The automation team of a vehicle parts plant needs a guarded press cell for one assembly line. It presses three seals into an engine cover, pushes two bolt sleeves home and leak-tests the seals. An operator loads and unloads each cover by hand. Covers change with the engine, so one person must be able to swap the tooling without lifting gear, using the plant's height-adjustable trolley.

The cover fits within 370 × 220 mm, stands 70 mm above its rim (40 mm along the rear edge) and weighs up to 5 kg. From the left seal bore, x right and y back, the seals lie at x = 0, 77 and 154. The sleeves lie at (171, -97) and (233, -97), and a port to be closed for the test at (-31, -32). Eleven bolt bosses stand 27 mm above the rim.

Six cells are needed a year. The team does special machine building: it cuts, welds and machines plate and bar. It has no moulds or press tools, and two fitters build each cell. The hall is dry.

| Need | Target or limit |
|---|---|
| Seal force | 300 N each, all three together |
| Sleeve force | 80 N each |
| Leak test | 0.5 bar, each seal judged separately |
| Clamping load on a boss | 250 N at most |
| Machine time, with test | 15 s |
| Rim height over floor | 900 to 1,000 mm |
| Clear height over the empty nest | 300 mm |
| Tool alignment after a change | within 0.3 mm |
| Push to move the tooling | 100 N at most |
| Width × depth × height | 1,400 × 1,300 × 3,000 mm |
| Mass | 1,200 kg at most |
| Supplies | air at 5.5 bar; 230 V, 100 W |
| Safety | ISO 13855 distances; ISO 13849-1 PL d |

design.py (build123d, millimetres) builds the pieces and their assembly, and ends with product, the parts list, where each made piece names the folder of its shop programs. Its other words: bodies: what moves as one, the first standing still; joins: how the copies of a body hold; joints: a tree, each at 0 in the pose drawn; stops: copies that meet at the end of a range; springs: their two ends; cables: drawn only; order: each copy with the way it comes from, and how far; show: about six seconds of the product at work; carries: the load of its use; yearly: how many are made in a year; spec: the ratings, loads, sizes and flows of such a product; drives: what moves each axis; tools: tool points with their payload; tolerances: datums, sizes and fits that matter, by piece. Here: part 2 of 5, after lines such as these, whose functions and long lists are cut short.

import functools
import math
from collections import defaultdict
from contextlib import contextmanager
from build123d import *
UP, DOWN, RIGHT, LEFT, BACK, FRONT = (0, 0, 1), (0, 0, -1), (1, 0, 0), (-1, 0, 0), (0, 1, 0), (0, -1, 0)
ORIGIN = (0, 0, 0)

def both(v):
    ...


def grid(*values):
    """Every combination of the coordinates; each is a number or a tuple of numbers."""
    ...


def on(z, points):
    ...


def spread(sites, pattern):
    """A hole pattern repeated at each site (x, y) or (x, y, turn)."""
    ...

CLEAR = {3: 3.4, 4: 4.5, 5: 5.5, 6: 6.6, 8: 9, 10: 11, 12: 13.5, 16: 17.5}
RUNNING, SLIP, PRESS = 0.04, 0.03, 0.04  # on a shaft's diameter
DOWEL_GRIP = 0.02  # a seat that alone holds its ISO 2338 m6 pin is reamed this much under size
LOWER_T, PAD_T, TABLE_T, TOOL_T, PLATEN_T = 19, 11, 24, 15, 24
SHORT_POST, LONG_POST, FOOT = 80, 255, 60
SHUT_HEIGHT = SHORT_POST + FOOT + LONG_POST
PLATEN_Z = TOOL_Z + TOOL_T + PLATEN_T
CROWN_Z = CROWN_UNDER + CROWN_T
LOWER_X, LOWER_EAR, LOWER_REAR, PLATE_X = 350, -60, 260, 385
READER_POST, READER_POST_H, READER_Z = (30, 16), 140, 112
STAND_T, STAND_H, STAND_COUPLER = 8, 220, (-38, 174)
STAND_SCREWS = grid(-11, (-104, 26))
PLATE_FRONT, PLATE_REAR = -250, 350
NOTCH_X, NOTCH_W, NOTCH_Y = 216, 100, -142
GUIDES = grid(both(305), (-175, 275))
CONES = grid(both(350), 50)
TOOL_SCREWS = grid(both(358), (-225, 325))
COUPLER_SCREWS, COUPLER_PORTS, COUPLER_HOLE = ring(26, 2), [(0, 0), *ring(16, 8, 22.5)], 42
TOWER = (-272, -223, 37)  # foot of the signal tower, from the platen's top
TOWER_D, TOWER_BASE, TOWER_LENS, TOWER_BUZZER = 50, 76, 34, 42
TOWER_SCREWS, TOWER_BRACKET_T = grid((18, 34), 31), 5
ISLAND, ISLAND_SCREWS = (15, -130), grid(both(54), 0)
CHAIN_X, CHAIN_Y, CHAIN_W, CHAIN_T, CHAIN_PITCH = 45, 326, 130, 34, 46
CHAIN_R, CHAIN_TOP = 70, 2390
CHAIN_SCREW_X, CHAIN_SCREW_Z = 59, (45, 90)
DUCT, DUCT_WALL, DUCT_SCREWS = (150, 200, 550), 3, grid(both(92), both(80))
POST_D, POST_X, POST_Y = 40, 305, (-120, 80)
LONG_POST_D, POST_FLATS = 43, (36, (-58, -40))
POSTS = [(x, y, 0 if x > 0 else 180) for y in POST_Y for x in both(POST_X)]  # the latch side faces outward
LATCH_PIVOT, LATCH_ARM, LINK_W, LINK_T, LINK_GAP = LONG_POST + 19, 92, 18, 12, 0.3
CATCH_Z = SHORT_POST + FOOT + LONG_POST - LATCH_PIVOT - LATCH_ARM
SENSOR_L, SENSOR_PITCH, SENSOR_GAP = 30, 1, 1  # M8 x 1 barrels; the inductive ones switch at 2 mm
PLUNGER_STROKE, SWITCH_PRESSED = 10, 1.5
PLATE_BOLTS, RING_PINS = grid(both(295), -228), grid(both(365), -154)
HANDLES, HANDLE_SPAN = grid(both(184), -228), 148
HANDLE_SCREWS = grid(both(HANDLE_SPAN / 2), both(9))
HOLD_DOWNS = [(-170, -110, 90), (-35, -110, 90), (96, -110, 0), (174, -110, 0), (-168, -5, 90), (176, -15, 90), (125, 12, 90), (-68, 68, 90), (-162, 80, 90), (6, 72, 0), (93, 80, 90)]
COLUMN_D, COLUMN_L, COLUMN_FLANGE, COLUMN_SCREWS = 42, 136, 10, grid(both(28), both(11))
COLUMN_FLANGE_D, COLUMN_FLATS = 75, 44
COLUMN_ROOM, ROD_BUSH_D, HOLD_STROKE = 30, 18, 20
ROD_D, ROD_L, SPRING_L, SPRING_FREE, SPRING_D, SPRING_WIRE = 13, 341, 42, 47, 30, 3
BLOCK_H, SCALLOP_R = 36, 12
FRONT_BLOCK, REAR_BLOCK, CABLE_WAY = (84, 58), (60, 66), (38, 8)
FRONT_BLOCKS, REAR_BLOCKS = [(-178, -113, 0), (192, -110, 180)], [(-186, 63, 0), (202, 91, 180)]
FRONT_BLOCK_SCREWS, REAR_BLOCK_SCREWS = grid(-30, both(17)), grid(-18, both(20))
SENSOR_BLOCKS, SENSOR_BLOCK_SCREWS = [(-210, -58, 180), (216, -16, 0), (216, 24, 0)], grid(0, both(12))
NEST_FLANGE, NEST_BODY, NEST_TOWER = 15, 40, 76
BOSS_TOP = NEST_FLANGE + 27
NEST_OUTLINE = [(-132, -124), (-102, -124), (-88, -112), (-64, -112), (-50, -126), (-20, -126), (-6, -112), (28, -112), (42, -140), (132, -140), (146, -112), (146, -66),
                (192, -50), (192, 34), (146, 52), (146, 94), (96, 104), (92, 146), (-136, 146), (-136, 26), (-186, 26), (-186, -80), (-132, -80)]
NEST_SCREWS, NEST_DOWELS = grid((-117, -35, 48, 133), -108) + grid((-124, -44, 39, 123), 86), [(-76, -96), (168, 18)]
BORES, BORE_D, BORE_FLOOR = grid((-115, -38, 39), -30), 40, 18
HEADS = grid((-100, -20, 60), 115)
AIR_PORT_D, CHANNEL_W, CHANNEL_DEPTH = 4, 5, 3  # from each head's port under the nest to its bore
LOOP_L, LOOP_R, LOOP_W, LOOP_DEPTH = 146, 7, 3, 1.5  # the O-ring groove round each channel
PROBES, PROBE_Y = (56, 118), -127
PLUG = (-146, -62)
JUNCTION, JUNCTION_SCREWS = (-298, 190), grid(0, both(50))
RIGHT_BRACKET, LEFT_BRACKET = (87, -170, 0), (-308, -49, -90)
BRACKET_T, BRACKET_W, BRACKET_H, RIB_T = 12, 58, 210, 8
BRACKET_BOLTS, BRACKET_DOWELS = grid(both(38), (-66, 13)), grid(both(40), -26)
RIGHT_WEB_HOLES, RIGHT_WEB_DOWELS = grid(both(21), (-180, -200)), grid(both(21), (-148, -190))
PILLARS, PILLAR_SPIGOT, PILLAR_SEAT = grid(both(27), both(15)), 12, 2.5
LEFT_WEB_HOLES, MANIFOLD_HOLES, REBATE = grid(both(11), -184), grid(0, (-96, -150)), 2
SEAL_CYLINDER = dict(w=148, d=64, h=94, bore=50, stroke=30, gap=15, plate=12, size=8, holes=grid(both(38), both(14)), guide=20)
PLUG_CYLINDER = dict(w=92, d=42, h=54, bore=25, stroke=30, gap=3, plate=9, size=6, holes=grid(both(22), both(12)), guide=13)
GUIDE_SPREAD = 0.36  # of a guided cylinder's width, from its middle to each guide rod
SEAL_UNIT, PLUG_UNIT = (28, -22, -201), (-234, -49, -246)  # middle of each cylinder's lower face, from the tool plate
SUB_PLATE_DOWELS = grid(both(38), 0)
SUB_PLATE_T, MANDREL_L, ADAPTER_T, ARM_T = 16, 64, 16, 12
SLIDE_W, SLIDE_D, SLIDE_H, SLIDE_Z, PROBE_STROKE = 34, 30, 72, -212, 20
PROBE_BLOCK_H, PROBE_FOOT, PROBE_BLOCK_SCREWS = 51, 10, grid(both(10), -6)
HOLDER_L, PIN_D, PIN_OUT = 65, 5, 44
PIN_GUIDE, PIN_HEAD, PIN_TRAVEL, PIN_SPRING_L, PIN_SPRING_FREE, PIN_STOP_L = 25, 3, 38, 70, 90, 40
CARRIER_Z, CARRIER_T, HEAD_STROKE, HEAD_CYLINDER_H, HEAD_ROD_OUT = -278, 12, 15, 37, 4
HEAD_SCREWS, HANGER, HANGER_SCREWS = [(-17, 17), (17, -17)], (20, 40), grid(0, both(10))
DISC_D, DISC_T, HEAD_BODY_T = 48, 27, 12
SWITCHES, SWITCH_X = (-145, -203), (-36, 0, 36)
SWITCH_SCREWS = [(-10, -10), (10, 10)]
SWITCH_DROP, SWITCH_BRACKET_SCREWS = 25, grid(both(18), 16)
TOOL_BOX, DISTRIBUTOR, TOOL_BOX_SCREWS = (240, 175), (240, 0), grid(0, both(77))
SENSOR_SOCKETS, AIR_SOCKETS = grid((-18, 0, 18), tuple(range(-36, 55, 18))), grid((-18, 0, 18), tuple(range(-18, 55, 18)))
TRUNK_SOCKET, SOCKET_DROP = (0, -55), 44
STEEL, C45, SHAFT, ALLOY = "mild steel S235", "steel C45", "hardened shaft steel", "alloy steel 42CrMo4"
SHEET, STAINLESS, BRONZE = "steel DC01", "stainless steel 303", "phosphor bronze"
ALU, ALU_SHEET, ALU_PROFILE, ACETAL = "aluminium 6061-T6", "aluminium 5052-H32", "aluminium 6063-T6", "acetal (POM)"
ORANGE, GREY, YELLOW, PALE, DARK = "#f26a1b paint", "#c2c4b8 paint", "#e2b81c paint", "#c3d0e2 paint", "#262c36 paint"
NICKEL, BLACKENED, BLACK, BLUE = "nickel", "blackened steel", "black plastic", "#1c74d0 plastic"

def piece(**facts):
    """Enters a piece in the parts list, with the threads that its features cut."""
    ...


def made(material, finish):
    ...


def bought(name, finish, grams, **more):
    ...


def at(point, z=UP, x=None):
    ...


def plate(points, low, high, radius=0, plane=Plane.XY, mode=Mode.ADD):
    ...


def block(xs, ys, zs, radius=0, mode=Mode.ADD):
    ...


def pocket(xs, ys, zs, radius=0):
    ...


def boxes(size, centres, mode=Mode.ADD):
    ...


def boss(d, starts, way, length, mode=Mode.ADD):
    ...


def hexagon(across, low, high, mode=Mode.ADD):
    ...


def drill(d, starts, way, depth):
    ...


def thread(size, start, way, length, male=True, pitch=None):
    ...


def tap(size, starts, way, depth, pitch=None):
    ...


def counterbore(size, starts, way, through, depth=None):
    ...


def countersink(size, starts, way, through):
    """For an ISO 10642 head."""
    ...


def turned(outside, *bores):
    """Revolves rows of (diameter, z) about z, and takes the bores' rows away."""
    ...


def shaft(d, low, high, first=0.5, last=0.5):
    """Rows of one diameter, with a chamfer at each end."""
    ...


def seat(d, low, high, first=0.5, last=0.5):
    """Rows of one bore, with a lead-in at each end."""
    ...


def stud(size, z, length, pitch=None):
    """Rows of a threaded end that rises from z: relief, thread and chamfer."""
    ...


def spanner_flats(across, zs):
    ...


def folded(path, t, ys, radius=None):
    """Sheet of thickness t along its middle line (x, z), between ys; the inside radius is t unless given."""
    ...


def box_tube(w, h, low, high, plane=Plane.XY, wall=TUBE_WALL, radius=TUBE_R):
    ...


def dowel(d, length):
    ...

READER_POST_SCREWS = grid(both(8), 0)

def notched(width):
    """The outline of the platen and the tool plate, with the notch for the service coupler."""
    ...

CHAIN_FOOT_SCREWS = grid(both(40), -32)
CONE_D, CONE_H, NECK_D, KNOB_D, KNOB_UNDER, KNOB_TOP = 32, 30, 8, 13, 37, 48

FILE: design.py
TOWER_BRACKET = dict(path=[(44, TOWER_BRACKET_T / 2), (-TOWER_BRACKET_T / 2, TOWER_BRACKET_T / 2), (-TOWER_BRACKET_T / 2, 64)], t=TOWER_BRACKET_T, ys=(-26, 40), radius=7.5)
TOWER_STAND_OFF = TOWER[2]
TOWER_FOOT_SCREWS = both(18)


@made("structural steel S355", "zinc steel")
def make_tower_bracket():
    with BuildPart() as p:
        folded(**TOWER_BRACKET)
        drill(CLEAR[5], on(0, TOWER_SCREWS), UP, TOWER_BRACKET_T)
        drill(23, [(0, 0, TOWER_STAND_OFF)], LEFT, TOWER_BRACKET_T)
        drill(CLEAR[4], grid(0, TOWER_FOOT_SCREWS, TOWER_STAND_OFF), LEFT, TOWER_BRACKET_T)
    return p.part


TOWER_NAME = "LED signal tower 50 mm, 24 V 5 W, four lights and buzzer"


@bought(TOWER_NAME, BLACK, 120, material="PC")
def make_tower_base():
    with BuildPart() as p:
        turned(shaft(16, -34, -22, 2, 0) + shaft(22, -22, 0, 1, 0) + shaft(TOWER_D, 0, TOWER_BASE, 1, 1) + shaft(8, TOWER_BASE, TOWER_BASE + 4 * TOWER_LENS + 30, 0))
        boss(20, grid(0, 0, (-32, -28, -24)), UP, 1.5)  # ribs of the cable gland
        boxes((2, 2, 12), [Rot(0, 0, turn) * Pos(10.4, 0, -14) for turn in range(0, 360, 45)])
        tap(4, grid(0, TOWER_FOOT_SCREWS, 0), UP, 13)
    return p.part


def tower_tier(length, end=1):
    with BuildPart() as p:
        turned(shaft(TOWER_D, 0, length, 1, end), seat(8, 0, TOWER_LENS, 0, 0))
    return p.part


@bought(TOWER_NAME, "#0b8f5a plastic", 45, material="PC")
def make_green_light():
    return tower_tier(TOWER_LENS)


@bought(TOWER_NAME, "#ea7d12 plastic", 45, material="PC")
def make_amber_light():
    return tower_tier(TOWER_LENS)


@bought(TOWER_NAME, "#e3342a plastic", 45, material="PC")
def make_red_light():
    return tower_tier(TOWER_LENS)


@bought(TOWER_NAME, "white plastic", 45, material="PC")
def make_white_light():
    return tower_tier(TOWER_LENS)


@bought(TOWER_NAME, BLACK, 60, material="PC")
def make_tower_cap():
    return tower_tier(TOWER_BUZZER, 4)


STATIONS, ISLAND_PORT_Z = tuple(range(-42, 43, 14)), (15, 27)  # two for the node, one for the clamps, four for the tool


@bought("valve island, four 5/3 solenoid valves with pilot check valves, one 3/2 valve and fieldbus node, 24 V 6 W", "aluminium", 900, material=ALU)
def make_valve_island():
    with BuildPart() as p:
        block(both(60), both(30), (0, 8), 3)
        block(both(49), both(30), (8, 34))
        boxes((13, 56, 34), grid(STATIONS, 0, 51))
        boss(10, [(STATIONS[2], -30, ISLAND_PORT_Z[0]), *grid(STATIONS[3:], -30, ISLAND_PORT_Z)], FRONT, 8)
        boss(9, grid(STATIONS, -28, 56), FRONT, 4)
        drill(CLEAR[5], on(8, ISLAND_SCREWS), DOWN, 8)
    return p.part


CHAIN_BRACKET = dict(path=[(-44, 2), (CHAIN_T / 2 + 2, 2), (CHAIN_T / 2 + 2, 115)], t=4, ys=both(72))
CHAIN_NAME = "energy chain 130 x 34, R 70, with end brackets"


@made(SHEET, DARK)
def make_chain_bracket():
    with BuildPart() as p:
        folded(**CHAIN_BRACKET)
        drill(CLEAR[6], [(y, x, 0) for x, y in CHAIN_FOOT_SCREWS], UP, 4)
        drill(CLEAR[6], grid(CHAIN_T / 2, both(CHAIN_SCREW_X), CHAIN_SCREW_Z), RIGHT, 4)
    return p.part


def chain_run(y, low, high):
    """A straight run of links: side bands, divider and cross bars, drawn as one body"""
    links = tuple(range(high - CHAIN_PITCH // 2, low + 8, -CHAIN_PITCH))
    boxes((12, CHAIN_T, high - low), grid(both(CHAIN_SCREW_X), y, (low + high) / 2))
    boxes((4, CHAIN_T - 4, high - low), [(0, y, (low + high) / 2)])
    boxes((CHAIN_W - 24, 4, 16), grid(0, (y - 15, y + 15), links))
    boxes((12, 10, 3), grid(both(CHAIN_SCREW_X), (y - 12, y + 12), tuple(z + CHAIN_PITCH / 2 for z in links[1:-2])), Mode.SUBTRACT)


@bought(CHAIN_NAME, BLACK, 900, material="PA6-GF30")
def make_energy_chain():  # its links roll through the bow, which sinks by half the stroke; drawn as two rigid runs
    with BuildPart() as p:
        chain_run(0, 30, CHAIN_TOP - PLATEN_Z)
        tap(6, grid(both(CHAIN_SCREW_X), CHAIN_T / 2, CHAIN_SCREW_Z), FRONT, 16)
    return p.part


@bought(CHAIN_NAME, BLACK, 1000, material="PA6-GF30")
def make_chain_return():  # the bow and the fixed run, inside the duct
    top = CHAIN_TOP - CROWN_Z
    with BuildPart() as p:
        chain_run(2 * CHAIN_R, 0, top)
        with BuildSketch(Plane.XY.offset(top)):
            with Locations(*grid(both(CHAIN_SCREW_X), 2 * CHAIN_R)):
                Rectangle(12, CHAIN_T)
        revolve(axis=Axis((0, CHAIN_R, top), RIGHT), revolution_arc=180)
        boxes((CHAIN_W - 20, 3, 16), [Pos(0, CHAIN_R, top) * Rot(a, 0, 0) * Pos(0, CHAIN_R + r, 0) for a, r in grid((18, 54, 90, 126, 162), both(14))])
        tap(6, grid(both(CHAIN_SCREW_X), 2 * CHAIN_R, 0), UP, 20)
    return p.part


@made(STEEL, GREY)
def make_chain_duct():
    with BuildPart() as p:
        box_tube(DUCT[0], DUCT[1], 0, DUCT[2], wall=DUCT_WALL, radius=2 * DUCT_WALL)
    return p.part


@made(STEEL, GREY)
def make_duct_flange():
    with BuildPart() as p:
        block(both(104), both(110), (0, 6), 6)
        pocket(both(DUCT[0] / 2 - DUCT_WALL), both(DUCT[1] / 2 - DUCT_WALL), (0, 6), DUCT_WALL)
        drill(8, on(0, DUCT_SCREWS), UP, 6)
    return p.part


# ---------------------------------------------------------------- lower tool
@made(STEEL, GREY)
def make_lower_plate():
    half = [(PLATE_X, PLATE_FRONT), (PLATE_X, LOWER_EAR), (LOWER_X, LOWER_EAR), (LOWER_X, LOWER_REAR)]
    with BuildPart() as p:
        plate(half + [(-x, y) for x, y in half[::-1]], -LOWER_T, 0, 5)
        countersink(10, on(-LOWER_T, POSTS), UP, LOWER_T)
        drill(CLEAR[12], on(0, PLATE_BOLTS), DOWN, LOWER_T)
        drill(12, on(0, RING_PINS[:1]), DOWN, LOWER_T)
        with BuildSketch(Plane.XY), Locations(RING_PINS[1]):  # a slot takes up the pins' spacing
            SlotOverall(13, 12)
        extrude(amount=-LOWER_T, mode=Mode.SUBTRACT)
        drill(8, on(0, NEST_DOWELS), DOWN, LOWER_T)
        drill(9, grid(PROBES, PROBE_Y, 0), DOWN, LOWER_T)
        tap(8, on(0, NEST_SCREWS + spread(FRONT_BLOCKS, FRONT_BLOCK_SCREWS) + spread(REAR_BLOCKS, REAR_BLOCK_SCREWS)), DOWN, LOWER_T)
        tap(6, [(-328, -185, 0), (0, -231, 0), (328, -175, 0)], DOWN, LOWER_T)  # tooling ball holes
        tap(5, on(0, spread(HANDLES, HANDLE_SCREWS) + spread(SENSOR_BLOCKS, SENSOR_BLOCK_SCREWS) + spread([JUNCTION], JUNCTION_SCREWS)), DOWN, 13)
    return p.part


def pointed(d, low, high, length, angle=15):
    """Rows of a pin whose lower end tapers by `angle` a side."""
    return [(d - 2 * length * math.tan(math.radians(angle)), low), (d, low + length), (d, high)]


RING_PIN = (pointed(12 - 2 * SLIP, -LOWER_T - 20, 0, 6) + shaft(26, 0, 7) + shaft(17, 7, 38, 0, 2),)
RING_Z = 32


@made(ALLOY, "chrome")
def make_locating_pin():
    with BuildPart() as p:
        turned(*RING_PIN)
        drill(6, [(-8.5, 0, RING_Z)], RIGHT, 17)
    return p.part


@bought("split ring 28 x 1.6", "stainless steel", 1.4, material="stainless steel 304")
def make_pull_ring():
    with BuildPart() as p:
        Torus(14, 0.8)
    return p.part


@bought("bow handle 175 mm, chromed, four screw holes", "chrome", 210, material="zinc")
def make_handle():
    x = HANDLE_SPAN / 2
    stations = [(13 - x, 2, 0, 7, 8), (22 - x, 21, 45, 5, 8), (-28, 31, 80, 5, 10), (0, 33, 90, 5, 11)]  # x, z, lean, half thickness, half width
    stations += [(-a, z, 180 - lean, t, w) for a, z, lean, t, w in stations[-2::-1]]
    with BuildPart() as p:
        for a, z, lean, t, w in stations:
            with BuildSketch(Plane(Pos(a, 0, z) * Rot(0, lean, 0))):
                Ellipse(w, t, rotation=90)
        loft()
        for side in both(1):
            plate([(side * (x + 12), -20), (side * (x + 12), 20), (side * (x - 24), 13), (side * (x - 24), -13)], 0, 4, 11)
        countersink(5, on(4, HANDLE_SCREWS), DOWN, 4)
    return p.part


SHORT_POST_ROWS = (shaft(POST_D, 0, SHORT_POST, 0.5, 1),)
SOCKET_POST_ROWS = (*SHORT_POST_ROWS, seat(12.5, SHORT_POST - 14, SHORT_POST, 0, 2))


def catch_hole(z):
    """The plunger's hole from the outer side; its limit switch screws into the inner side."""
    drill(8 - SENSOR_PITCH, [(-POST_D / 2, 0, z)], RIGHT, POST_D)
    tap(8, [(-POST_D / 2, 0, z)], RIGHT, SENSOR_L + 2, SENSOR_PITCH)


def short_post(rows):
    with BuildPart() as p:
        turned(*rows)
        tap(10, [ORIGIN], UP, 18)
        catch_hole(CATCH_Z)
    return p.part


@made(STEEL, ORANGE)
def make_socket_post():
    return short_post(SOCKET_POST_ROWS)


@made(STEEL, ORANGE)
def make_short_post():
    return short_post(SHORT_POST_ROWS)


def angled_barrel():
    turned(shaft(8, -SENSOR_L, 0, 0.5, 0) + shaft(12, 0, 4, 0, 0))
    block(both(7), (-22, 8), (4, 16), 3)
    thread(8, ORIGIN, DOWN, SENSOR_L, pitch=SENSOR_PITCH)


@bought("inductive sensor M8 x 1 with angled plug, 24 V 0.2 W", NICKEL, 25, material="brass C360")
def make_angle_sensor():
    with BuildPart() as p:
        angled_barrel()
    return p.part


LIMIT_NAME = "plunger limit switch M8 x 1, 1 N, 2.5 mm travel, with angled plug, 24 V"


@bought(LIMIT_NAME, NICKEL, 24, material="brass C360")
def make_latch_switch():
    with BuildPart() as p:
        angled_barrel()
        drill(3, [(0, 0, -SENSOR_L)], UP, 10)
    return p.part


@bought(LIMIT_NAME, "stainless steel", 0.5, material=STAINLESS)
def make_switch_tip():  # the latch's pin presses it in; drawn fast where it stands
    return dowel(3, 10)


NEST_EDGE_Y, NEST_BEVEL, NEST_BEVEL_X = -80, 6, (-170, 56)
NEST_RECESS, RECESS_DEPTH, RECESS_R = ((-148, -92), (-52, -16)), 5, 9
CHANNELS = [Pos((Vector(a) + Vector(b)) / 2) * Rot(0, 0, math.degrees(math.atan2(b[1] - a[1], b[0] - a[0]))) for a, b in zip(BORES, HEADS)]


@made(ALU, "aluminium")
def make_nest():
    tower = [(72, -118, 5), (84, -118, 5), (84, -98, 11), (108, -98, 11), (108, -118, 5), (120, -118, 5), (120, -4, 18)]
    x0, x1 = NEST_BEVEL_X
    with BuildPart() as p:
        plate(NEST_OUTLINE, 0, NEST_FLANGE, 11)
        plate([(-156, NEST_EDGE_Y), (72, NEST_EDGE_Y), *tower, (72, -4), (72, 24), (-156, 24)], NEST_FLANGE, NEST_BODY, 11)
        plate([*tower, (72, -4, 18)], NEST_BODY, NEST_TOWER)
        plate([(NEST_EDGE_Y, NEST_BODY - NEST_BEVEL), (NEST_EDGE_Y + NEST_BEVEL, NEST_BODY), (NEST_EDGE_Y - NEST_BEVEL, NEST_BODY)], x0, x1, plane=Plane.YZ, mode=Mode.SUBTRACT)
        with Locations(at((x1, NEST_EDGE_Y, NEST_BODY), DOWN)):
            Cone(NEST_BEVEL, 0, NEST_BEVEL, align=(Align.CENTER, Align.CENTER, Align.MIN), mode=Mode.SUBTRACT)
        for (a, _), (b, _) in zip(BORES, BORES[1:]):
            pocket(((a + b) / 2 - 11, (a + b) / 2 + 11), (-90, 30), (NEST_BODY - 10, NEST_BODY))  # clears the cover's ribs
        pocket(*NEST_RECESS, (NEST_BODY - RECESS_DEPTH, NEST_BODY), RECESS_R)
        drill(BORE_D, on(BORE_FLOOR, BORES), UP, NEST_BODY)
        for where, bore, head in zip(CHANNELS, BORES, HEADS):
            with BuildSketch(where):
                SlotCenterToCenter(math.dist(bore, head), CHANNEL_W)
            extrude(amount=CHANNEL_DEPTH, mode=Mode.SUBTRACT)
        with BuildSketch(*CHANNELS):
            SlotCenterToCenter(LOOP_L, 2 * LOOP_R + LOOP_W)
            SlotCenterToCenter(LOOP_L, 2 * LOOP_R - LOOP_W, mode=Mode.SUBTRACT)
        extrude(amount=LOOP_DEPTH, mode=Mode.SUBTRACT)
        drill(AIR_PORT_D, on(0, BORES + HEADS), UP, BORE_FLOOR)
        drill(6, grid(96, (-84, -32), NEST_TOWER), DOWN, 10)
        drill(7, on(NEST_BODY, [PLUG]), DOWN, 12)
        drill(8, on(NEST_FLANGE, NEST_DOWELS), DOWN, NEST_FLANGE)
        drill(9, grid(PROBES, PROBE_Y, NEST_FLANGE), DOWN, NEST_FLANGE)
        counterbore(8, on(NEST_FLANGE, NEST_SCREWS), DOWN, NEST_FLANGE)
    return p.part


@bought("O-ring 105 x 2", "black rubber", 1.3, material="rubber NBR")
def make_channel_o_ring():  # as it lies in its groove
    with BuildPart() as p:
        boss(2, grid(-LOOP_L / 2, both(LOOP_R), 0), RIGHT, LOOP_L)
        for side in both(1):
            with BuildSketch(Plane.YZ.offset(side * LOOP_L / 2)), Locations((-side * LOOP_R, 0)):
                Circle(1)
            revolve(axis=Axis((side * LOOP_L / 2, 0, 0), UP), revolution_arc=180)
    return p.part


@bought("self-adhesive flat gasket 39 x 26 x 2", "black rubber", 1.6, material="rubber NBR")
def make_bore_gasket():  # the cover's seal boss stands on it
    with BuildPart() as p:
        turned(shaft(39, 0, 2, 0, 0), seat(26, 0, 2, 0, 0))
    return p.part


def corner_block(size, holes, scallop=None, cable_way=False):
    """Steers a corner of the cover; a bolt boss stands in its scallop, level with the nest's flange."""
    with BuildPart() as p:
        block(both(size[0] / 2), both(size[1] / 2), (0, BLOCK_H), 2)
        if scallop:
            pocket(*scallop, (NEST_FLANGE, BLOCK_H), SCALLOP_R)
        if cable_way:
            pocket(both(CABLE_WAY[0] / 2), both(size[1]), (0, CABLE_WAY[1]))
        counterbore(8, on(BLOCK_H, holes), DOWN, BLOCK_H)
    return p.part


@made(C45, NICKEL)
def make_front_block():
    return corner_block(FRONT_BLOCK, FRONT_BLOCK_SCREWS, ((-5, 27), (-9, 50)), cable_way=True)


@made(C45, NICKEL)
def make_right_block():
    return corner_block(FRONT_BLOCK, FRONT_BLOCK_SCREWS, ((4, 32), (-50, 12)), cable_way=True)


@made(C45, NICKEL)
def make_left_block():
    return corner_block(REAR_BLOCK, REAR_BLOCK_SCREWS, ((10, 50), (-10, 50)))


@made(C45, NICKEL)
def make_rear_block():
    return corner_block(REAR_BLOCK, REAR_BLOCK_SCREWS)


SENSOR_BLOCK_H, SENSOR_Z = 30, NEST_FLANGE + 4


@made(ALU, "aluminium")
def make_sensor_block():
    with BuildPart() as p:
        block(both(8), both(18), (0, SENSOR_BLOCK_H), 2)
        drill(CLEAR[5], on(SENSOR_BLOCK_H, SENSOR_BLOCK_SCREWS), DOWN, SENSOR_BLOCK_H)
        tap(8, [(8, 0, SENSOR_Z)], LEFT, 16, SENSOR_PITCH)
    return p.part


@bought("photoelectric sensor M8 x 1, background suppression at 25 mm, with straight plug, 24 V 0.4 W", BLACK, 25, material="brass C360")
def make_part_sensor():  # looks over the nest's flange at the cover's rim, and loses it if the cover lies 4 mm high
    with BuildPart() as p:
        turned(shaft(8, -24, 0, 0.5, 0) + [(8, 18), (11, 18), (11, 28), (9, 28), (9, 46), (6, 52)])
        hexagon(13, 0, 4)
        thread(8, ORIGIN, DOWN, 24, pitch=SENSOR_PITCH)
    return p.part


JUNCTION_PORTS = grid(both(9), (-33, -11, 11, 33))


@bought("sensor junction block, eight M12 ports with plugs, 24 V", NICKEL, 380, material="zinc")
def make_junction_block():
    with BuildPart() as p:
        block(both(19), both(57), (0, 8), 6)
        block(both(19), both(44), (8, 34), 3)
        boss(15, on(34, JUNCTION_PORTS), UP, 22)
        boss(11, on(56, JUNCTION_PORTS), UP, 32)
        drill(CLEAR[5], on(8, JUNCTION_SCREWS), DOWN, 8)
    return p.part


@bought("self-adhesive cable tie mount with tie", BLACK, 2, material="PA6")
def make_tie_mount():
    with BuildPart() as p:
        block(both(9), both(9), (0, 4), 2)
        boss(19, [(-2, 0, 12)], RIGHT, 4)
        drill(16, [(-9, 0, 12.5)], RIGHT, 18)
    return p.part


@bought("cable tie 200 x 3.6", BLACK, 1, material="PA6")
def make_post_tie():  # round the post and its switch's lead
    with BuildPart() as p:
        for grow, mode in ((2, Mode.ADD), (0, Mode.SUBTRACT)):
            boss(LONG_POST_D + grow, [ORIGIN], UP, 3.6, mode)
            boss(6 + grow, [(-LONG_POST_D / 2 - 2, 0, 0)], UP, 3.6, mode)
        boxes((6, 4, 3.6), [(0, -LONG_POST_D / 2 - 2.5, 1.8)])
    return p.part


@made(ALU_SHEET, "white paint")
def make_data_plate():
    with BuildPart() as p:
        block(both(52), both(31), (0, 1), 2)
    return p.part


@bought("impact socket 18 mm, 1/2 inch drive", BLACKENED, 110, material=STEEL, prop=True)
def make_impact_socket():
    with BuildPart() as p:
        turned(shaft(28, 0, 34, 1, 1))
        hexagon(18, 16, 34, Mode.SUBTRACT)
        pocket(both(6.35), both(6.35), (0, 16))
    return p.part


@bought("ratchet wrench, 1/2 inch drive", "chrome", 380, material=STEEL, prop=True)
def make_wrench():
    with BuildPart() as p:
        turned([(12, 10), (12, 90), (18, 100), (20, 170), (12, 178)])
        boss(34, [(0, -10, 0)], BACK, 20)
        block(both(6.35), (10, 24), both(6.35))
    return p.part


# ---------------------------------------------------------------- on the table behind the tool
@made(ALU, "aluminium")
def make_reader_post():
    with BuildPart() as p:
        block(both(READER_POST[0] / 2), both(READER_POST[1] / 2), (0, READER_POST_H))
        tap(6, on(0, READER_POST_SCREWS), UP, 16)
        tap(5, on(READER_POST_H, READER_POST_SCREWS), DOWN, 14)
        drill(CLEAR[4], grid(0, 8, (READER_Z - 12, READER_Z + 8)), FRONT, 16)
    return p.part


READER_HOOD = dict(path=[(-37, -45), (-37, 1), (37, 1), (37, -45)], t=2, ys=(-36, 12))


@made(SHEET, YELLOW)
def make_reader_hood():
    with BuildPart() as p:
        folded(**READER_HOOD)
        drill(CLEAR[5], on(0, READER_POST_SCREWS), UP, 2)
    return p.part


@made(SHEET, YELLOW)
def make_hood_back():
    with BuildPart() as p:
        block(both(35), (READER_POST_H - 46, READER_POST_H - 1), (0, 2), 2)
        drill(CLEAR[4], grid(0, (READER_Z - 12, READER_Z + 8), 0), UP, 2)
    return p.part


@bought("2D code reader 24 V 4 W", BLACK, 140, material=ALU)
def make_code_reader():
    with BuildPart() as p:
        block(both(14), (-24, 0), both(21), 3)
        drill(16, [(0, -24, 4)], BACK, 2)
        boss(12, grid(both(7), -12, -21), DOWN, 30)
        tap(4, grid(0, 0, (-12, 8)), FRONT, 12)
    return p.part


@made(STEEL, GREY)
def make_stand_foot():
    with BuildPart() as p:
        block((-24, STAND_T), (-118, 40), (0, STAND_T), 3)
        drill(CLEAR[8], on(0, STAND_SCREWS), UP, STAND_T)
    return p.part


@made(STEEL, GREY)
def make_stand_side():
    with BuildPart() as p:
        plate([(-90, STAND_T), (STAND_T, STAND_T), (STAND_T, STAND_H), (-55, STAND_H), (-90, STAND_H - 60)], 0, STAND_T)
    return p.part


@made(STEEL, GREY)
def make_stand_face():
    with BuildPart() as p:
        block((-44, -STAND_COUPLER[0]), (-40, STAND_H - STAND_COUPLER[1]), (0, STAND_T))
        drill(COUPLER_HOLE, [ORIGIN], UP, STAND_T)
        drill(CLEAR[4], grid(both(31), both(31), 0), UP, STAND_T)
        drill(CLEAR[4], on(0, COUPLER_SCREWS), UP, STAND_T)
    return p.part


# ---------------------------------------------------------------- upper tool
CONE_SEAT_D, CONE_SEAT = 16, 8


@made(STEEL, ORANGE)
def make_tool_plate():
    with BuildPart() as p:
        plate(notched(NOTCH_W + 10), 0, TOOL_T, 6)
        drill(24, on(TOOL_T, GUIDES), DOWN, TOOL_T)  # clears the guide rods' screw heads
        drill(CONE_SEAT_D, on(TOOL_T, CONES), DOWN, CONE_SEAT)
        drill(CLEAR[8], on(TOOL_T, CONES), DOWN, TOOL_T)
        countersink(10, on(TOOL_T, POSTS), DOWN, TOOL_T)
        countersink(8, on(TOOL_T, spread([HEADS[1]], HANGER_SCREWS)), DOWN, TOOL_T)
        tap(12, on(TOOL_T, TOOL_SCREWS), DOWN, TOOL_T)
        tap(8, on(TOOL_T, spread([RIGHT_BRACKET, LEFT_BRACKET], BRACKET_BOLTS)), DOWN, TOOL_T)
        drill(8, on(TOOL_T, spread([RIGHT_BRACKET, LEFT_BRACKET], BRACKET_DOWELS)), DOWN, TOOL_T)
        counterbore(8, on(TOOL_T, spread([SEAL_UNIT[:2]], PILLARS)), DOWN, TOOL_T, 8)
        drill(PILLAR_SPIGOT, on(0, spread([SEAL_UNIT[:2]], PILLARS)), UP, PILLAR_SEAT)
        tap(6, on(TOOL_T, spread(HOLD_DOWNS, COLUMN_SCREWS)), DOWN, TOOL_T)
        tap(5, on(TOOL_T, spread([SWITCHES], SWITCH_BRACKET_SCREWS) + spread([TOOL_BOX, DISTRIBUTOR], TOOL_BOX_SCREWS)), DOWN, TOOL_T)
    return p.part


CONE_PLAY = 0.2  # so that both cones enter, and the plates seat on their faces
CONE_FOOT, KNOB = CONE_D - CONE_PLAY, KNOB_D - CONE_PLAY
CONE = (shaft(CONE_SEAT_D - SLIP, 1 - CONE_SEAT, 0, 0.5, 0)
        + [(CONE_FOOT, 0), (CONE_FOOT, 2), (KNOB, CONE_H), (NECK_D, CONE_H), (NECK_D, KNOB_UNDER), (KNOB, KNOB_UNDER), (KNOB, KNOB_TOP - 5), (11, KNOB_TOP - 2), (6, KNOB_TOP)],)


@made(ALLOY, BLACKENED)
def make_cone_stud():
    with BuildPart() as p:
        turned(*CONE)
        tap(8, [(0, 0, 1 - CONE_SEAT)], UP, 18)
    return p.part


# The foot turns on its spigot until the latch's pin finds its hole; a set screw in the groove then holds it
FOOT_SPIGOT, FOOT_GROOVE, FOOT_SCREW_Z = 16, 13, 10
LONG_POST_ROWS = shaft(POST_D, -LONG_POST, -167, 0.5, 0) + shaft(LONG_POST_D, -165, 0, 0), seat(FOOT_SPIGOT, -LONG_POST, 22 - LONG_POST, 0.5, 0)
POST_FOOT = (shaft(POST_D, -FOOT, 0, 1) + shaft(FOOT_SPIGOT - SLIP, 0, FOOT_SCREW_Z - 3.3, 0, 0) + shaft(FOOT_GROOVE, FOOT_SCREW_Z - 3.3, FOOT_SCREW_Z + 3.3, 0, 0)
             + shaft(FOOT_SPIGOT - SLIP, FOOT_SCREW_Z + 3.3, 20, 0, 1),)
TIP_PIN_SEAT_D = 12 - DOWEL_GRIP
PIN_FOOT = (*POST_FOOT, seat(TIP_PIN_SEAT_D, -FOOT, 18 - FOOT, 0.5, 0))
PIVOT_SEAT = POST_D / 2 - 1


@made(STEEL, ORANGE)
def make_long_post():
    with BuildPart() as p:
        turned(*LONG_POST_ROWS)
        spanner_flats(*POST_FLATS)
        tap(10, [ORIGIN], DOWN, 22)
        tap(6, [(-POST_D / 2, 0, FOOT_SCREW_Z - LONG_POST)], RIGHT, 13)
        catch_hole(LATCH_ARM - LATCH_PIVOT)
    return p.part


def post_foot(rows):
    z = LONG_POST - LATCH_PIVOT
    with BuildPart() as p:
        turned(*rows)
        drill(11, [(POST_D / 2, 0, z)], LEFT, POST_D / 2 - PIVOT_SEAT)
        drill(5, [(POST_D / 2, 0, z)], LEFT, POST_D)
        tap(6, [(PIVOT_SEAT, 0, z)], LEFT, 15)
    return p.part


@made(STEEL, ORANGE)
def make_pin_foot():
    return post_foot(PIN_FOOT)


@made(STEEL, ORANGE)
def make_post_foot():
    return post_foot(POST_FOOT)


@made(STEEL, NICKEL)
def make_latch_link():
    with BuildPart() as p:
        block(both(LINK_W / 2), (-LINK_W / 2, LATCH_ARM + LINK_W / 2), (0, LINK_T), 5)
        drill(8, [(0, 0, LINK_T)], DOWN, LINK_T)
        drill(14, [(0, 0, LINK_T)], DOWN, 3.5)
        tap(10, [(0, LATCH_ARM, LINK_T)], DOWN, LINK_T)
    return p.part


@bought("shoulder screw ISO 7379 8 x 10, M6, thread lock", "stainless steel", 11, material=STEEL)
def make_pivot_screw():
    with BuildPart() as p:
        turned(shaft(6, -10, 0, 0.6, 0) + shaft(8 - RUNNING, 0, 10, 0, 0) + shaft(13, 10, 15.5, 0))
        hexagon(4, 12, 15.5, Mode.SUBTRACT)
        thread(6, ORIGIN, DOWN, 10)
    return p.part


PLUNGER_NAME = "spring indexing plunger M10, pin 6, stroke 10"


@bought(PLUNGER_NAME, "stainless steel", 14, material=STAINLESS)
def make_plunger_body():
    with BuildPart() as p:
        turned(shaft(10, -11, 0, 0.8, 0) + shaft(13, 0, 14, 0), [(6.1, -11), (6.1, 0), (9, 0), (9, PLUNGER_STROKE + 2), (4.1, PLUNGER_STROKE + 2), (4.1, 14)])
        thread(10, ORIGIN, DOWN, 11)
    return p.part


@bought(PLUNGER_NAME, "stainless steel", 12, material=STAINLESS)
def make_plunger_pin():
    with BuildPart() as p:
        turned(shaft(6, 1 - LINK_T - PLUNGER_STROKE, 0, 1, 0) + shaft(8.8, 0, 2, 0, 0) + shaft(4, 2, 14, 0, 0) + shaft(13, 14, 22, 0.5, 1))
    return p.part

COLUMN = (shaft(COLUMN_D, -COLUMN_L, -COLUMN_FLANGE, 1, 0) + shaft(COLUMN_FLANGE_D, -COLUMN_FLANGE, 0),
          seat(ROD_BUSH_D, -COLUMN_L, -COLUMN_ROOM, 0.5, 0.5) + seat(24, -COLUMN_ROOM, 0, 0))
ROD_BUSH = shaft(ROD_BUSH_D + PRESS, -20, 0, 0.6, 0) + shaft(22, 0, 2, 0, 0.3), seat(ROD_D, -20, 2)
HOLD_ROD = (shaft(ROD_D - 2 * RUNNING, -ROD_L, 0, 1),)


@made(C45, NICKEL)
def make_hold_down_column():
    with BuildPart() as p:
        turned(*COLUMN)
        spanner_flats(COLUMN_FLATS, (-COLUMN_FLANGE, 0))
        drill(CLEAR[6], on(0, COLUMN_SCREWS), DOWN, COLUMN_FLANGE)
    return p.part


@made(BRONZE, "bronze")
def make_hold_down_bush():
    with BuildPart() as p:
        turned(*ROD_BUSH)
    return p.part


@made(SHAFT, "steel")
def make_hold_down_rod():
    with BuildPart() as p:
        turned(*HOLD_ROD)
        tap(6, [ORIGIN], DOWN, 14)
    return p.part


@bought("washer DIN 440 M6, 22 x 2", "zinc steel", 5, material=STEEL)
def make_rod_washer():
    with BuildPart() as p:
        turned(shaft(22, 0, 2, 0, 0), seat(6.6, 0, 2, 0, 0))
    return p.part


@bought(f"compression spring, wire {SPRING_WIRE}, outer {SPRING_D}, free length {SPRING_FREE}, 8.4 N/mm, ground ends", "#1f9a5e paint", 27, material="spring steel")
def make_hold_down_spring():  # 42 N at rest, 176 N on the cover's boss
    radius, pitch = (SPRING_D - SPRING_WIRE) / 2, SPRING_L / 6
    with BuildPart() as p:
        with BuildLine():
            coil = Helix(pitch, SPRING_L, radius)
        with BuildSketch(Plane(coil @ 0, z_dir=coil % 0)):
            Circle(SPRING_WIRE / 2)
        sweep(is_frenet=True)
        block(both(SPRING_D), both(SPRING_D), (0, SPRING_L), mode=Mode.INTERSECT)
    return p.part


def clamp_collar(bore, d):
    with BuildPart() as p:
        turned(shaft(d, 0, 12), seat(bore, 0, 12, 0.3, 0.3))
        pocket((0, d), both(0.75), (0, 12))
        drill(7.4, [((bore + d) / 4, -4, 6)], FRONT, d)
        boss(4, [((bore + d) / 4, -4, 6)], BACK, 8)
        boss(7, [((bore + d) / 4, -4, 6)], FRONT, 4)
    return p.part


@bought("slit clamp collar 13 x 30 x 12 with M4 screw", "stainless steel", 50, material=STEEL)
def make_rod_collar():
    return clamp_collar(ROD_D - 2 * RUNNING, SPRING_D)


@made(STEEL, DARK)
def make_bracket_flange():
    with BuildPart() as p:
        block(both(49), (-77, 24), (-BRACKET_T, 0), 5)
        drill(CLEAR[8], on(0, BRACKET_BOLTS), DOWN, BRACKET_T)
        drill(8, on(0, BRACKET_DOWELS), DOWN, BRACKET_T)
    return p.part


@made(STEEL, DARK)
def make_bracket_rib():
    with BuildPart() as p:
        plate([(-BRACKET_T, -BRACKET_T), (-54, -BRACKET_T), (-54, -20), (-24, -172), (-BRACKET_T, -172)], 0, RIB_T)
    return p.part


def bracket_web(size, holes):
    block(both(BRACKET_W / 2), (-BRACKET_H, -BRACKET_T), (0, BRACKET_T))
    drill(CLEAR[size], on(0, holes), UP, BRACKET_T)


@made(STEEL, DARK)
def make_right_web():
    with BuildPart() as p:
        bracket_web(5, RIGHT_WEB_HOLES)
        drill(4, on(0, RIGHT_WEB_DOWELS), UP, BRACKET_T)
    return p.part


REBATE_Z = tuple(LEFT_WEB_HOLES[0][1] + z for z in both(ADAPTER_T / 2 + 0.1))


@made(STEEL, DARK)
def make_left_web():
    with BuildPart() as p:
        bracket_web(6, LEFT_WEB_HOLES)
        pocket(both(BRACKET_W), REBATE_Z, (0, REBATE))  # squares the plug's adapter
        tap(5, on(0, MANIFOLD_HOLES), UP, BRACKET_T)
    return p.part


PILLAR_L = -SEAL_UNIT[2] - SEAL_CYLINDER["h"]
PILLAR = (shaft(PILLAR_SPIGOT - SLIP, -PILLAR_L - 2, -PILLAR_L, 0.5, 0) + shaft(24, -PILLAR_L, 0) + shaft(PILLAR_SPIGOT - SLIP, 0, 2, 0),
          seat(CLEAR[8], -PILLAR_L - 2, -PILLAR_L / 2, 0, 0), seat(CLEAR[8], -PILLAR_L / 2 - 1, 2, 0, 0))


@made(C45, BLACKENED)
def make_seal_pillar():
    with BuildPart() as p:
        turned(*PILLAR)
    return p.part


def guided_body(w, d, h, bore, stroke, guide=None, **_):
    """The extruded body of a guided air cylinder, standing on z = 0, with its switch grooves and bores.
    Rods of diameter `guide` pass right through it, in a ball bush at each end."""
    block(both(w / 2), both(d / 2), (0, h), 3)
    boxes((3, 5, h), grid((-0.42 * w, -0.3 * w, 0.3 * w, 0.42 * w), both(d / 2), h / 2), Mode.SUBTRACT)
    drill(bore, [(0, 0, 8)], UP, stroke + 8)
    drill(0.4 * bore + 0.1, [ORIGIN], UP, 8)
    drill((guide or 0.4 * bore) + 0.1, grid(both(GUIDE_SPREAD * w), 0, 0), UP, h if guide else h - 2)


def guided_slide(w, d, h, bore, stroke, gap, plate, size, holes, guide=None):
    """Its end plate, two guide rods, piston rod and piston."""
    block(both(w / 2 - 1), both(d / 2 - 2), (-gap - plate, -gap), 3)
    boss(guide or 0.4 * bore, grid(both(GUIDE_SPREAD * w), 0, -gap), UP, gap + h + (stroke if guide else -4))
    boss(0.4 * bore, [(0, 0, -gap)], UP, gap + stroke + 8)
    boss(bore - 0.1, [(0, 0, stroke + 8)], UP, 8)
    tap(size, on(-gap - plate, holes), UP, plate)


SEAL_NAME = "guided air cylinder with long ball-bush guides, bore 50, stroke 30, 5.5 bar, with position sensors"
PLUG_NAME = "guided air cylinder with long ball-bush guides, bore 25, stroke 30, 5.5 bar, with position sensors"
PROBE_NAME = "guided air cylinder, bore 16, stroke 20, 5.5 bar, with position sensors"
HEAD_NAME = "compact air cylinder, bore 32, stroke 15, 5.5 bar, non-rotating, with position sensors"
FLAG_SCREWS = (46, 62)
PROBE_CYLINDER = dict(w=SLIDE_W, d=SLIDE_D, h=SLIDE_H, bore=16, stroke=PROBE_STROKE, gap=4, plate=8, size=4, holes=PROBE_BLOCK_SCREWS)


@bought(SEAL_NAME, "aluminium", 2200, material=ALU)
def make_seal_cylinder():
    with BuildPart() as p:
        guided_body(**SEAL_CYLINDER)
        boss(14, grid(14, -SEAL_CYLINDER["d"] / 2, (24, 62)), FRONT, 20)  # exhaust throttles
        boss(9, grid(14, -SEAL_CYLINDER["d"] / 2 - 11, (24, 62)), RIGHT, 22)  # their knobs
        tap(8, on(SEAL_CYLINDER["h"] - PILLAR_SEAT, PILLARS), DOWN, 22)
        drill(PILLAR_SPIGOT, on(SEAL_CYLINDER["h"], PILLARS[::3]), DOWN, PILLAR_SEAT)  # two seats centre it, two are wide
        drill(PILLAR_SPIGOT + 1, on(SEAL_CYLINDER["h"], PILLARS[1:3]), DOWN, PILLAR_SEAT)
    return p.part


@bought(SEAL_NAME, NICKEL, 1700, material=STEEL)
def make_seal_slide():  # one dowel enters a hole and the other a slot
    hole, slot = SUB_PLATE_DOWELS
    with BuildPart() as p:
        guided_slide(**SEAL_CYLINDER)
        with BuildSketch(Plane.XY.offset(-SEAL_CYLINDER["gap"])):
            with Locations(hole):
                Circle(3)
            with Locations(slot):
                SlotOverall(8, 6)
        extrude(amount=-SEAL_CYLINDER["plate"], mode=Mode.SUBTRACT)
    return p.part


@bought(PLUG_NAME, "aluminium", 560, material=ALU)
def make_plug_cylinder():
    with BuildPart() as p:
        guided_body(**PLUG_CYLINDER)
        boss(11, grid(-12, -PLUG_CYLINDER["d"] / 2, (14, 40)), FRONT, 14)  # exhaust throttles
        drill(4, grid(18, -PLUG_CYLINDER["d"] / 2, (14, 25, 36)), BACK, 4)
        tap(6, on(PLUG_CYLINDER["h"], PLUG_CYLINDER["holes"]), DOWN, 12)
    return p.part


@bought(PLUG_NAME, NICKEL, 450, material=STEEL)
def make_plug_slide():
    with BuildPart() as p:
        guided_slide(**PLUG_CYLINDER)
    return p.part


@bought(PROBE_NAME, "aluminium", 170, material=ALU)
def make_probe_cylinder():
    with BuildPart() as p:
        guided_body(**PROBE_CYLINDER)
        boss(8, grid(both(5), -8, SLIDE_H), UP, 10)
        tap(4, grid(0, SLIDE_D / 2, FLAG_SCREWS), FRONT, 9)
        tap(5, [(math.copysign(10, x), -SLIDE_D / 2, z - SLIDE_Z) for x, z in RIGHT_WEB_HOLES], BACK, 10)
        drill(4, [(math.copysign(10, x), -SLIDE_D / 2, z - SLIDE_Z) for x, z in RIGHT_WEB_DOWELS], BACK, 6)
    return p.part


@bought(PROBE_NAME, "aluminium", 90, material=STEEL)
def make_probe_slide():
    with BuildPart() as p:
        guided_slide(**PROBE_CYLINDER)
    return p.part


SUB_PLATE_OUTLINE = [(-130, -45), (-100, -45), (-92, -34), (-62, -34), (-54, -48), (78, -48), (78, 8), (-130, 8)]


@made(ALU, ORANGE)
def make_sub_plate():
    with BuildPart() as p:
        plate(SUB_PLATE_OUTLINE, -SUB_PLATE_T, 0, 11)
        counterbore(8, on(-SUB_PLATE_T, spread([SEAL_UNIT[:2]], SEAL_CYLINDER["holes"])), UP, SUB_PLATE_T)
        drill(6, on(0, spread([SEAL_UNIT[:2]], SUB_PLATE_DOWELS)), DOWN, SUB_PLATE_T)
        tap(10, on(-SUB_PLATE_T, BORES), UP, SUB_PLATE_T)
    return p.part


MANDREL = (shaft(10 - SLIP, -MANDREL_L - 5, -MANDREL_L, 0.5, 0) + shaft(19, -MANDREL_L, -6, 0.5, 0) + shaft(28, -6, 0) + stud(10, 0, 15),)
NOSE = shaft(16, -22, -12, 2, 0) + shaft(26, -12, 0, 0.5, 2), seat(10, -22, -12, 0, 0) + seat(5.5, -12, -6, 0, 0) + seat(10, -6, 0, 0)


@made(STAINLESS, "stainless steel")
def make_seal_mandrel():
    with BuildPart() as p:
        turned(*MANDREL)
        drill(4, [(-9.5, 0, -14)], RIGHT, 19)  # for a tommy bar
        thread(10, ORIGIN, UP, 15)
        tap(5, [(0, 0, -MANDREL_L - 5)], UP, 13)
    return p.part


@made(ACETAL, "white plastic")
def make_mandrel_nose():
    with BuildPart() as p:
        turned(*NOSE)
    return p.part


ADAPTER_END = LEFT_BRACKET[0] - REBATE - PLUG_UNIT[0]


@made(ALU, "aluminium")
def make_plug_adapter():
    with BuildPart() as p:
        block((ADAPTER_END, PLUG_CYLINDER["w"] / 2), both(PLUG_CYLINDER["d"] / 2), (0, ADAPTER_T), 1)
        counterbore(6, on(ADAPTER_T, PLUG_CYLINDER["holes"]), DOWN, ADAPTER_T, 9)
        drill(PLUG_CYLINDER["guide"] + 2, grid(both(GUIDE_SPREAD * PLUG_CYLINDER["w"]), 0, 0), UP, ADAPTER_T)
        tap(6, [(ADAPTER_END, y, ADAPTER_T / 2) for y, _ in LEFT_WEB_HOLES], RIGHT, 20)
    return p.part


PLUG_AT = (PLUG[0] - PLUG_UNIT[0], PLUG[1] - PLUG_UNIT[1])


@made(ALU, "aluminium")
def make_plug_arm():
    x, y = PLUG_AT
    with BuildPart() as p:
        plate([(-32, y - 13, 3), (x + 13, y - 13, 12), (x + 13, y + 13, 12), (52, y + 13, 12), (32, 21, 3), (-32, 21, 3)], -ARM_T, 0)
        counterbore(6, on(-ARM_T, PLUG_CYLINDER["holes"]), UP, ARM_T)
        tap(8, [(x, y, -ARM_T)], UP, ARM_T)
    return p.part


PLUG_BODY = (shaft(8.8, -49, -46, 1, 0)  # a barb that bites into the tip
             + shaft(8, -46, -43, 0, 0) + shaft(14, -43, -34, 0, 0) + shaft(34, -34, 0, 1, 1) + stud(8, 0, 12),)
PLUG_TIP = shaft(14, -12, 0, 1, 0), seat(7.9, -7, 0, 0, 0)


@made(ALU, "#1f93cf paint")
def make_port_plug():
    with BuildPart() as p:
        turned(*PLUG_BODY)
        drill(4, [(-17, 0, -17)], RIGHT, 34)  # for a tommy bar
        thread(8, ORIGIN, UP, 12)
    return p.part


@made("TPU", "#e8875a plastic")
def make_plug_tip():
    with BuildPart() as p:
        turned(*PLUG_TIP)
    return p.part


PROBE_REACH = PROBE_Y - RIGHT_BRACKET[1] - SLIDE_D / 2
PROBE_FACE, PROBE_SENSOR_Z = SLIDE_D / 2 - SENSOR_GAP - SENSOR_L, -12
PROBE_PLATE = -PROBE_CYLINDER["gap"] - PROBE_CYLINDER["plate"]
PROBE_HOME = SHUT_HEIGHT + SLIDE_Z + PROBE_PLATE - PROBE_BLOCK_H - HOLDER_L - BOSS_TOP  # the stroke at which a sleeve is flush with its boss


@made(ALU, "aluminium")
def make_probe_block():
    x, y = SLIDE_W / 2, -PROBE_FACE
    with BuildPart() as p:
        block(both(x), (-y, 6), (-PROBE_BLOCK_H, 0), 1)
        plate([(-x, -y, 1), (x, -y, 1), (x, 8), (9, PROBE_REACH + 10, 4), (-9, PROBE_REACH + 10, 4), (-x, 8)], -PROBE_BLOCK_H, PROBE_FOOT - PROBE_BLOCK_H)
        counterbore(4, on(-PROBE_BLOCK_H, PROBE_BLOCK_SCREWS), UP, PROBE_BLOCK_H, 32)
        tap(10, [(0, PROBE_REACH, -PROBE_BLOCK_H)], UP, PROBE_FOOT, HOLDER_PITCH)
        tap(8, [(0, -y, PROBE_SENSOR_Z)], BACK, y + 6, SENSOR_PITCH)
    return p.part


@made(SHEET, "zinc steel")
def make_probe_flag():  # the probe's sensor reaches its foot half a millimetre before the sleeve is home
    z = PROBE_PLATE + PROBE_SENSOR_Z - PROBE_HOME + 0.5
    with BuildPart() as p:
        plate([(-8, 70), (-8, 0), (8, 0), (8, z), (-6, z), (-6, z - 12), (SLIDE_W / 2, z - 12), (SLIDE_W / 2, 70)], 0, 3, 2)
        drill(5.2, grid(0, FLAG_SCREWS, 0), UP, 3)
    return p.part


# From the underside of the probe block's foot
PIN_SEAT = PIN_GUIDE - HOLDER_L
PIN_SPRING_Z = (PIN_SEAT + PIN_HEAD, PIN_SEAT + PIN_HEAD + PIN_SPRING_L)
PIN_STOP_Z, PIN_STOP_SEAT_D = PIN_SPRING_Z[0] + PIN_TRAVEL, 4 - DOWEL_GRIP
HOLDER_THREAD, HOLDER_PITCH = (-6, 26), 1  # start and length of its M10 x 1
CAP_FLATS = 12, 7  # across and deep
PROBE_HOLDER = shaft(11, -HOLDER_L, HOLDER_THREAD[0], 0.5, 0) + stud(10, *HOLDER_THREAD, HOLDER_PITCH), seat(PIN_D, -HOLDER_L, PIN_SEAT + 1, 0.3, 0), seat(6.8, PIN_SEAT, sum(HOLDER_THREAD), 0, 0)
PROBE_CAP = shaft(14, PROBE_FOOT, PIN_STOP_Z + PIN_STOP_L), seat(PIN_STOP_SEAT_D, PIN_SPRING_Z[1] - 1, PIN_STOP_Z + PIN_STOP_L, 0, 0.3)


@made(STAINLESS, "stainless steel")
def make_probe_holder():  # its end pushes a bolt sleeve of the cover home; its thread sets the depth by 3 mm either way
    with BuildPart() as p:
        turned(*PROBE_HOLDER)
        drill(3, [(-6, 0, -20)], RIGHT, 12)  # vent, and for a pin spanner
        thread(10, (0, 0, HOLDER_THREAD[0]), UP, HOLDER_THREAD[1], pitch=HOLDER_PITCH)
    return p.part


@made(STAINLESS, "stainless steel")
def make_probe_cap():  # locks the holder in the foot and seats the spring
    top = PIN_STOP_Z + PIN_STOP_L
    with BuildPart() as p:
        turned(*PROBE_CAP)
        spanner_flats(CAP_FLATS[0], (top - CAP_FLATS[1], top))
        tap(10, [(0, 0, PROBE_FOOT)], UP, PIN_SPRING_Z[1] - PROBE_FOOT, HOLDER_PITCH)
    return p.part


@bought("hardened pilot punch 4.96 x 72, pointed, with head", "steel", 10.6, material="bearing steel 100Cr6")
def make_probe_pin():  # pilots the sleeve, and slides back into its holder if it lands on the cover
    with BuildPart() as p:
        turned(pointed(PIN_D - RUNNING, -PIN_GUIDE - PIN_OUT, 0, 7) + shaft(6.5, 0, PIN_HEAD, 0, 0))
    return p.part


@bought(f"compression spring, wire 0.6, outer 6.3, free length {PIN_SPRING_FREE}, 0.19 N/mm, ground ends", "steel", 1.5, material="spring steel")
def make_probe_spring():  # 4 N at rest, 11 N with the pin right in; drawn without its 36 coils
    with BuildPart() as p:
        turned(shaft(6.3, 0, PIN_SPRING_L, 0, 0), seat(5.1, 0, PIN_SPRING_L, 0, 0))
    return p.part


@made(STEEL, DARK)
def make_head_hanger():
    with BuildPart() as p:
        block(both(HANGER[0] / 2), both(HANGER[1] / 2), (CARRIER_Z, 0))
        tap(8, on(0, HANGER_SCREWS), DOWN, 18)
        tap(8, on(CARRIER_Z, HANGER_SCREWS), UP, 18)
    return p.part


CARRIER_HEADS = [(x - HEADS[1][0], 0) for x, _ in HEADS]
CARRIER_FRONT, STUB_Z = -33, -28


@made(ALU, "aluminium")
def make_head_carrier():
    with BuildPart() as p:
        block(both(104), (CARRIER_FRONT, 24), (-CARRIER_T, 0))
        block(both(104), (CARRIER_FRONT, CARRIER_FRONT + 10), (-56, -CARRIER_T))
        countersink(8, on(-CARRIER_T, HANGER_SCREWS), UP, CARRIER_T)
        drill(CLEAR[5], on(0, spread(CARRIER_HEADS, HEAD_SCREWS)), DOWN, CARRIER_T)
        tap(8, [(-8, CARRIER_FRONT, STUB_Z)], BACK, 10)
    return p.part


SETTING_STUB = (shaft(24, -14, 0, 1) + stud(8, 0, 10),)


@made(C45, BLACKENED)
def make_setting_stub():  # stows a setting collar
    with BuildPart() as p:
        turned(*SETTING_STUB)
        thread(8, ORIGIN, UP, 10)
    return p.part


@bought("slit clamp collar 24 x 40 x 12 with M4 screw", "stainless steel", 70, material=STEEL)
def make_setting_collar():
    return clamp_collar(24, 40)


@bought(HEAD_NAME, "aluminium", 150, material=ALU)
def make_head_cylinder():
    with BuildPart() as p:
        block(both(22.5), both(22.5), (0, HEAD_CYLINDER_H), 5)
        boss(10, grid(0, 22.5, (8, 29)), BACK, 12)
        drill(32, [(0, 0, 10)], UP, HEAD_STROKE + 8)
        hexagon(14.1, 0, 10, Mode.SUBTRACT)
        tap(5, on(HEAD_CYLINDER_H, HEAD_SCREWS), DOWN, 12)
    return p.part


@bought(HEAD_NAME, "chrome", 60, material=STEEL)
def make_head_piston():
    with BuildPart() as p:
        hexagon(14, -HEAD_ROD_OUT, HEAD_STROKE + 10)
        boss(31.9, [(0, 0, HEAD_STROKE + 10)], UP, 8)
        tap(8, [(0, 0, -HEAD_ROD_OUT)], UP, 15)
    return p.part


HEAD_FLAT = 21  # for a spanner, and for the fitting's gasket
SPIGOT_D, SPIGOT_END, O_RING_Z = 20, -HEAD_BODY_T - 10, -HEAD_BODY_T - 5
HEAD_BODY = (shaft(SPIGOT_D - 0.1, SPIGOT_END, O_RING_Z - 1.4, 1, 0) + shaft(17, O_RING_Z - 1.4, O_RING_Z + 1.4, 0, 0) + shaft(SPIGOT_D - 0.1, O_RING_Z + 1.4, -HEAD_BODY_T, 0, 0)
             + shaft(44, -HEAD_BODY_T, 0) + stud(8, 0, 12), seat(3, SPIGOT_END, -4, 0, 0))
HEAD_DISC = shaft(DISC_D, -DISC_T, 0, 3, 1), seat(14, -DISC_T, -16, 0.5, 0) + seat(6.6, -16, -10, 0, 0) + seat(SPIGOT_D, -10, 0, 0, 1)


@made(STAINLESS, "stainless steel")
def make_head_body():
    with BuildPart() as p:
        turned(*HEAD_BODY)
        thread(8, ORIGIN, UP, 12)
        tap(6, [(0, 0, SPIGOT_END)], UP, 11)
        spanner_flats(2 * HEAD_FLAT, (-HEAD_BODY_T, 0))
        drill(3, [(0, HEAD_FLAT, -HEAD_BODY_T / 2)], FRONT, HEAD_FLAT)  # test air
        tap(5, [(0, HEAD_FLAT, -HEAD_BODY_T / 2)], FRONT, 9)
    return p.part


@made("TPU", "#a86a4c plastic")
def make_head_disc():
    with BuildPart() as p:
        turned(*HEAD_DISC)
    return p.part


@piece(bought="ORING 17x2", material="rubber NBR")
def make_head_o_ring():
    with BuildPart() as p:
        Torus(9.5, 1)
    return p.part


@bought("vented cap screw M6 x 12", "stainless steel", 5, material="stainless steel 304")
def make_vented_screw():
    with BuildPart() as p:
        turned(shaft(6, -12, 0, 0.6, 0) + shaft(10, 0, 6, 0), seat(2, -12, 6, 0, 0))
        hexagon(5, 3, 6, Mode.SUBTRACT)
        thread(6, ORIGIN, DOWN, 12)
    return p.part


@bought("push-in fitting M5, 6 mm tube", NICKEL, 5, material="brass C360")
def make_air_fitting():
    with BuildPart() as p:
        turned(shaft(5, -5, 0, 0.5, 0) + shaft(10, 0, 16, 0), seat(2.5, -5, 16, 0, 0))
        thread(5, ORIGIN, DOWN, 5)
    return p.part


SWITCH_BRACKET = dict(path=[(26, -1), (1, -1), (1, -40)], t=2, ys=both(51))


@made(SHEET, "zinc steel")
def make_switch_bracket():
    with BuildPart() as p:
        folded(**SWITCH_BRACKET)
        drill(CLEAR[5], [(y, x, 0) for x, y in SWITCH_BRACKET_SCREWS], DOWN, 2)
        drill(20, grid(0, SWITCH_X, -SWITCH_DROP), RIGHT, 2)
        drill(CLEAR[3], [(0, y - a, b - SWITCH_DROP) for y in SWITCH_X for a, b in SWITCH_SCREWS], RIGHT, 2)
    return p.part


SWITCH_NAME = "digital pressure switch 30 x 30, 24 V 1 W"


@bought(SWITCH_NAME, "#dcdcd6 plastic", 40, material="PBT-GF30")
def make_pressure_switch():
    with BuildPart() as p:
        block(both(15), both(15), (0, 25), 2)
        pocket(both(11), (-5, 11), (24, 25))
        boxes((6, 3, 2), grid((-8, 0, 8), -10, 25))
        boss(12, [ORIGIN], DOWN, 14)
        tap(3, on(0, SWITCH_SCREWS), UP, 8)
    return p.part


@bought(SWITCH_NAME, "#f0402a plastic", 2, material="PC")
def make_switch_display():
    with BuildPart() as p:
        block(both(11), (-5, 11), (24, 25))
    return p.part


def socket_block(sockets, d, trunk):
    """A flanged housing under the tool plate, with its sockets looking down."""
    with BuildPart() as p:
        block(both(30), both(84), (-8, 0), 4)
        block(both(30), both(70), (10 - SOCKET_DROP, -8), 4)
        boss(d, on(-SOCKET_DROP, sockets), UP, 10)
        boss(trunk, on(-SOCKET_DROP, [TRUNK_SOCKET]), UP, 10)
        drill(CLEAR[5], on(0, TOOL_BOX_SCREWS), DOWN, 8)
    return p.part


@bought("sensor hub, 18 keyed M8 sockets and an M12 trunk socket, 24 V 1 W", BLACK, 350, material="PA6-GF30")
def make_tool_junction_box():
    return socket_block(SENSOR_SOCKETS, 10, 15)


@bought("air distributor, 8 lines in by a multi-tube connector, 15 push-in outlets", BLACK, 400, material="PA6-GF30")
def make_air_distributor():
    return socket_block(AIR_SOCKETS, 11, 28)


@bought("test air manifold, three fill valves and precision regulator, 24 V 3 W", "#dcdcd6 plastic", 260, material=ALU)
def make_test_manifold():
    with BuildPart() as p:
        block(both(20), (-158, -88), (-8, 0), 2)
        boxes((40, 13, 22), grid(0, (-137, -123, -109), -19))
        boss(9, grid(both(10), (-137, -123, -109), -30), DOWN, 8)
        drill(CLEAR[5], on(0, MANIFOLD_HOLES), DOWN, 8)
    return p.part
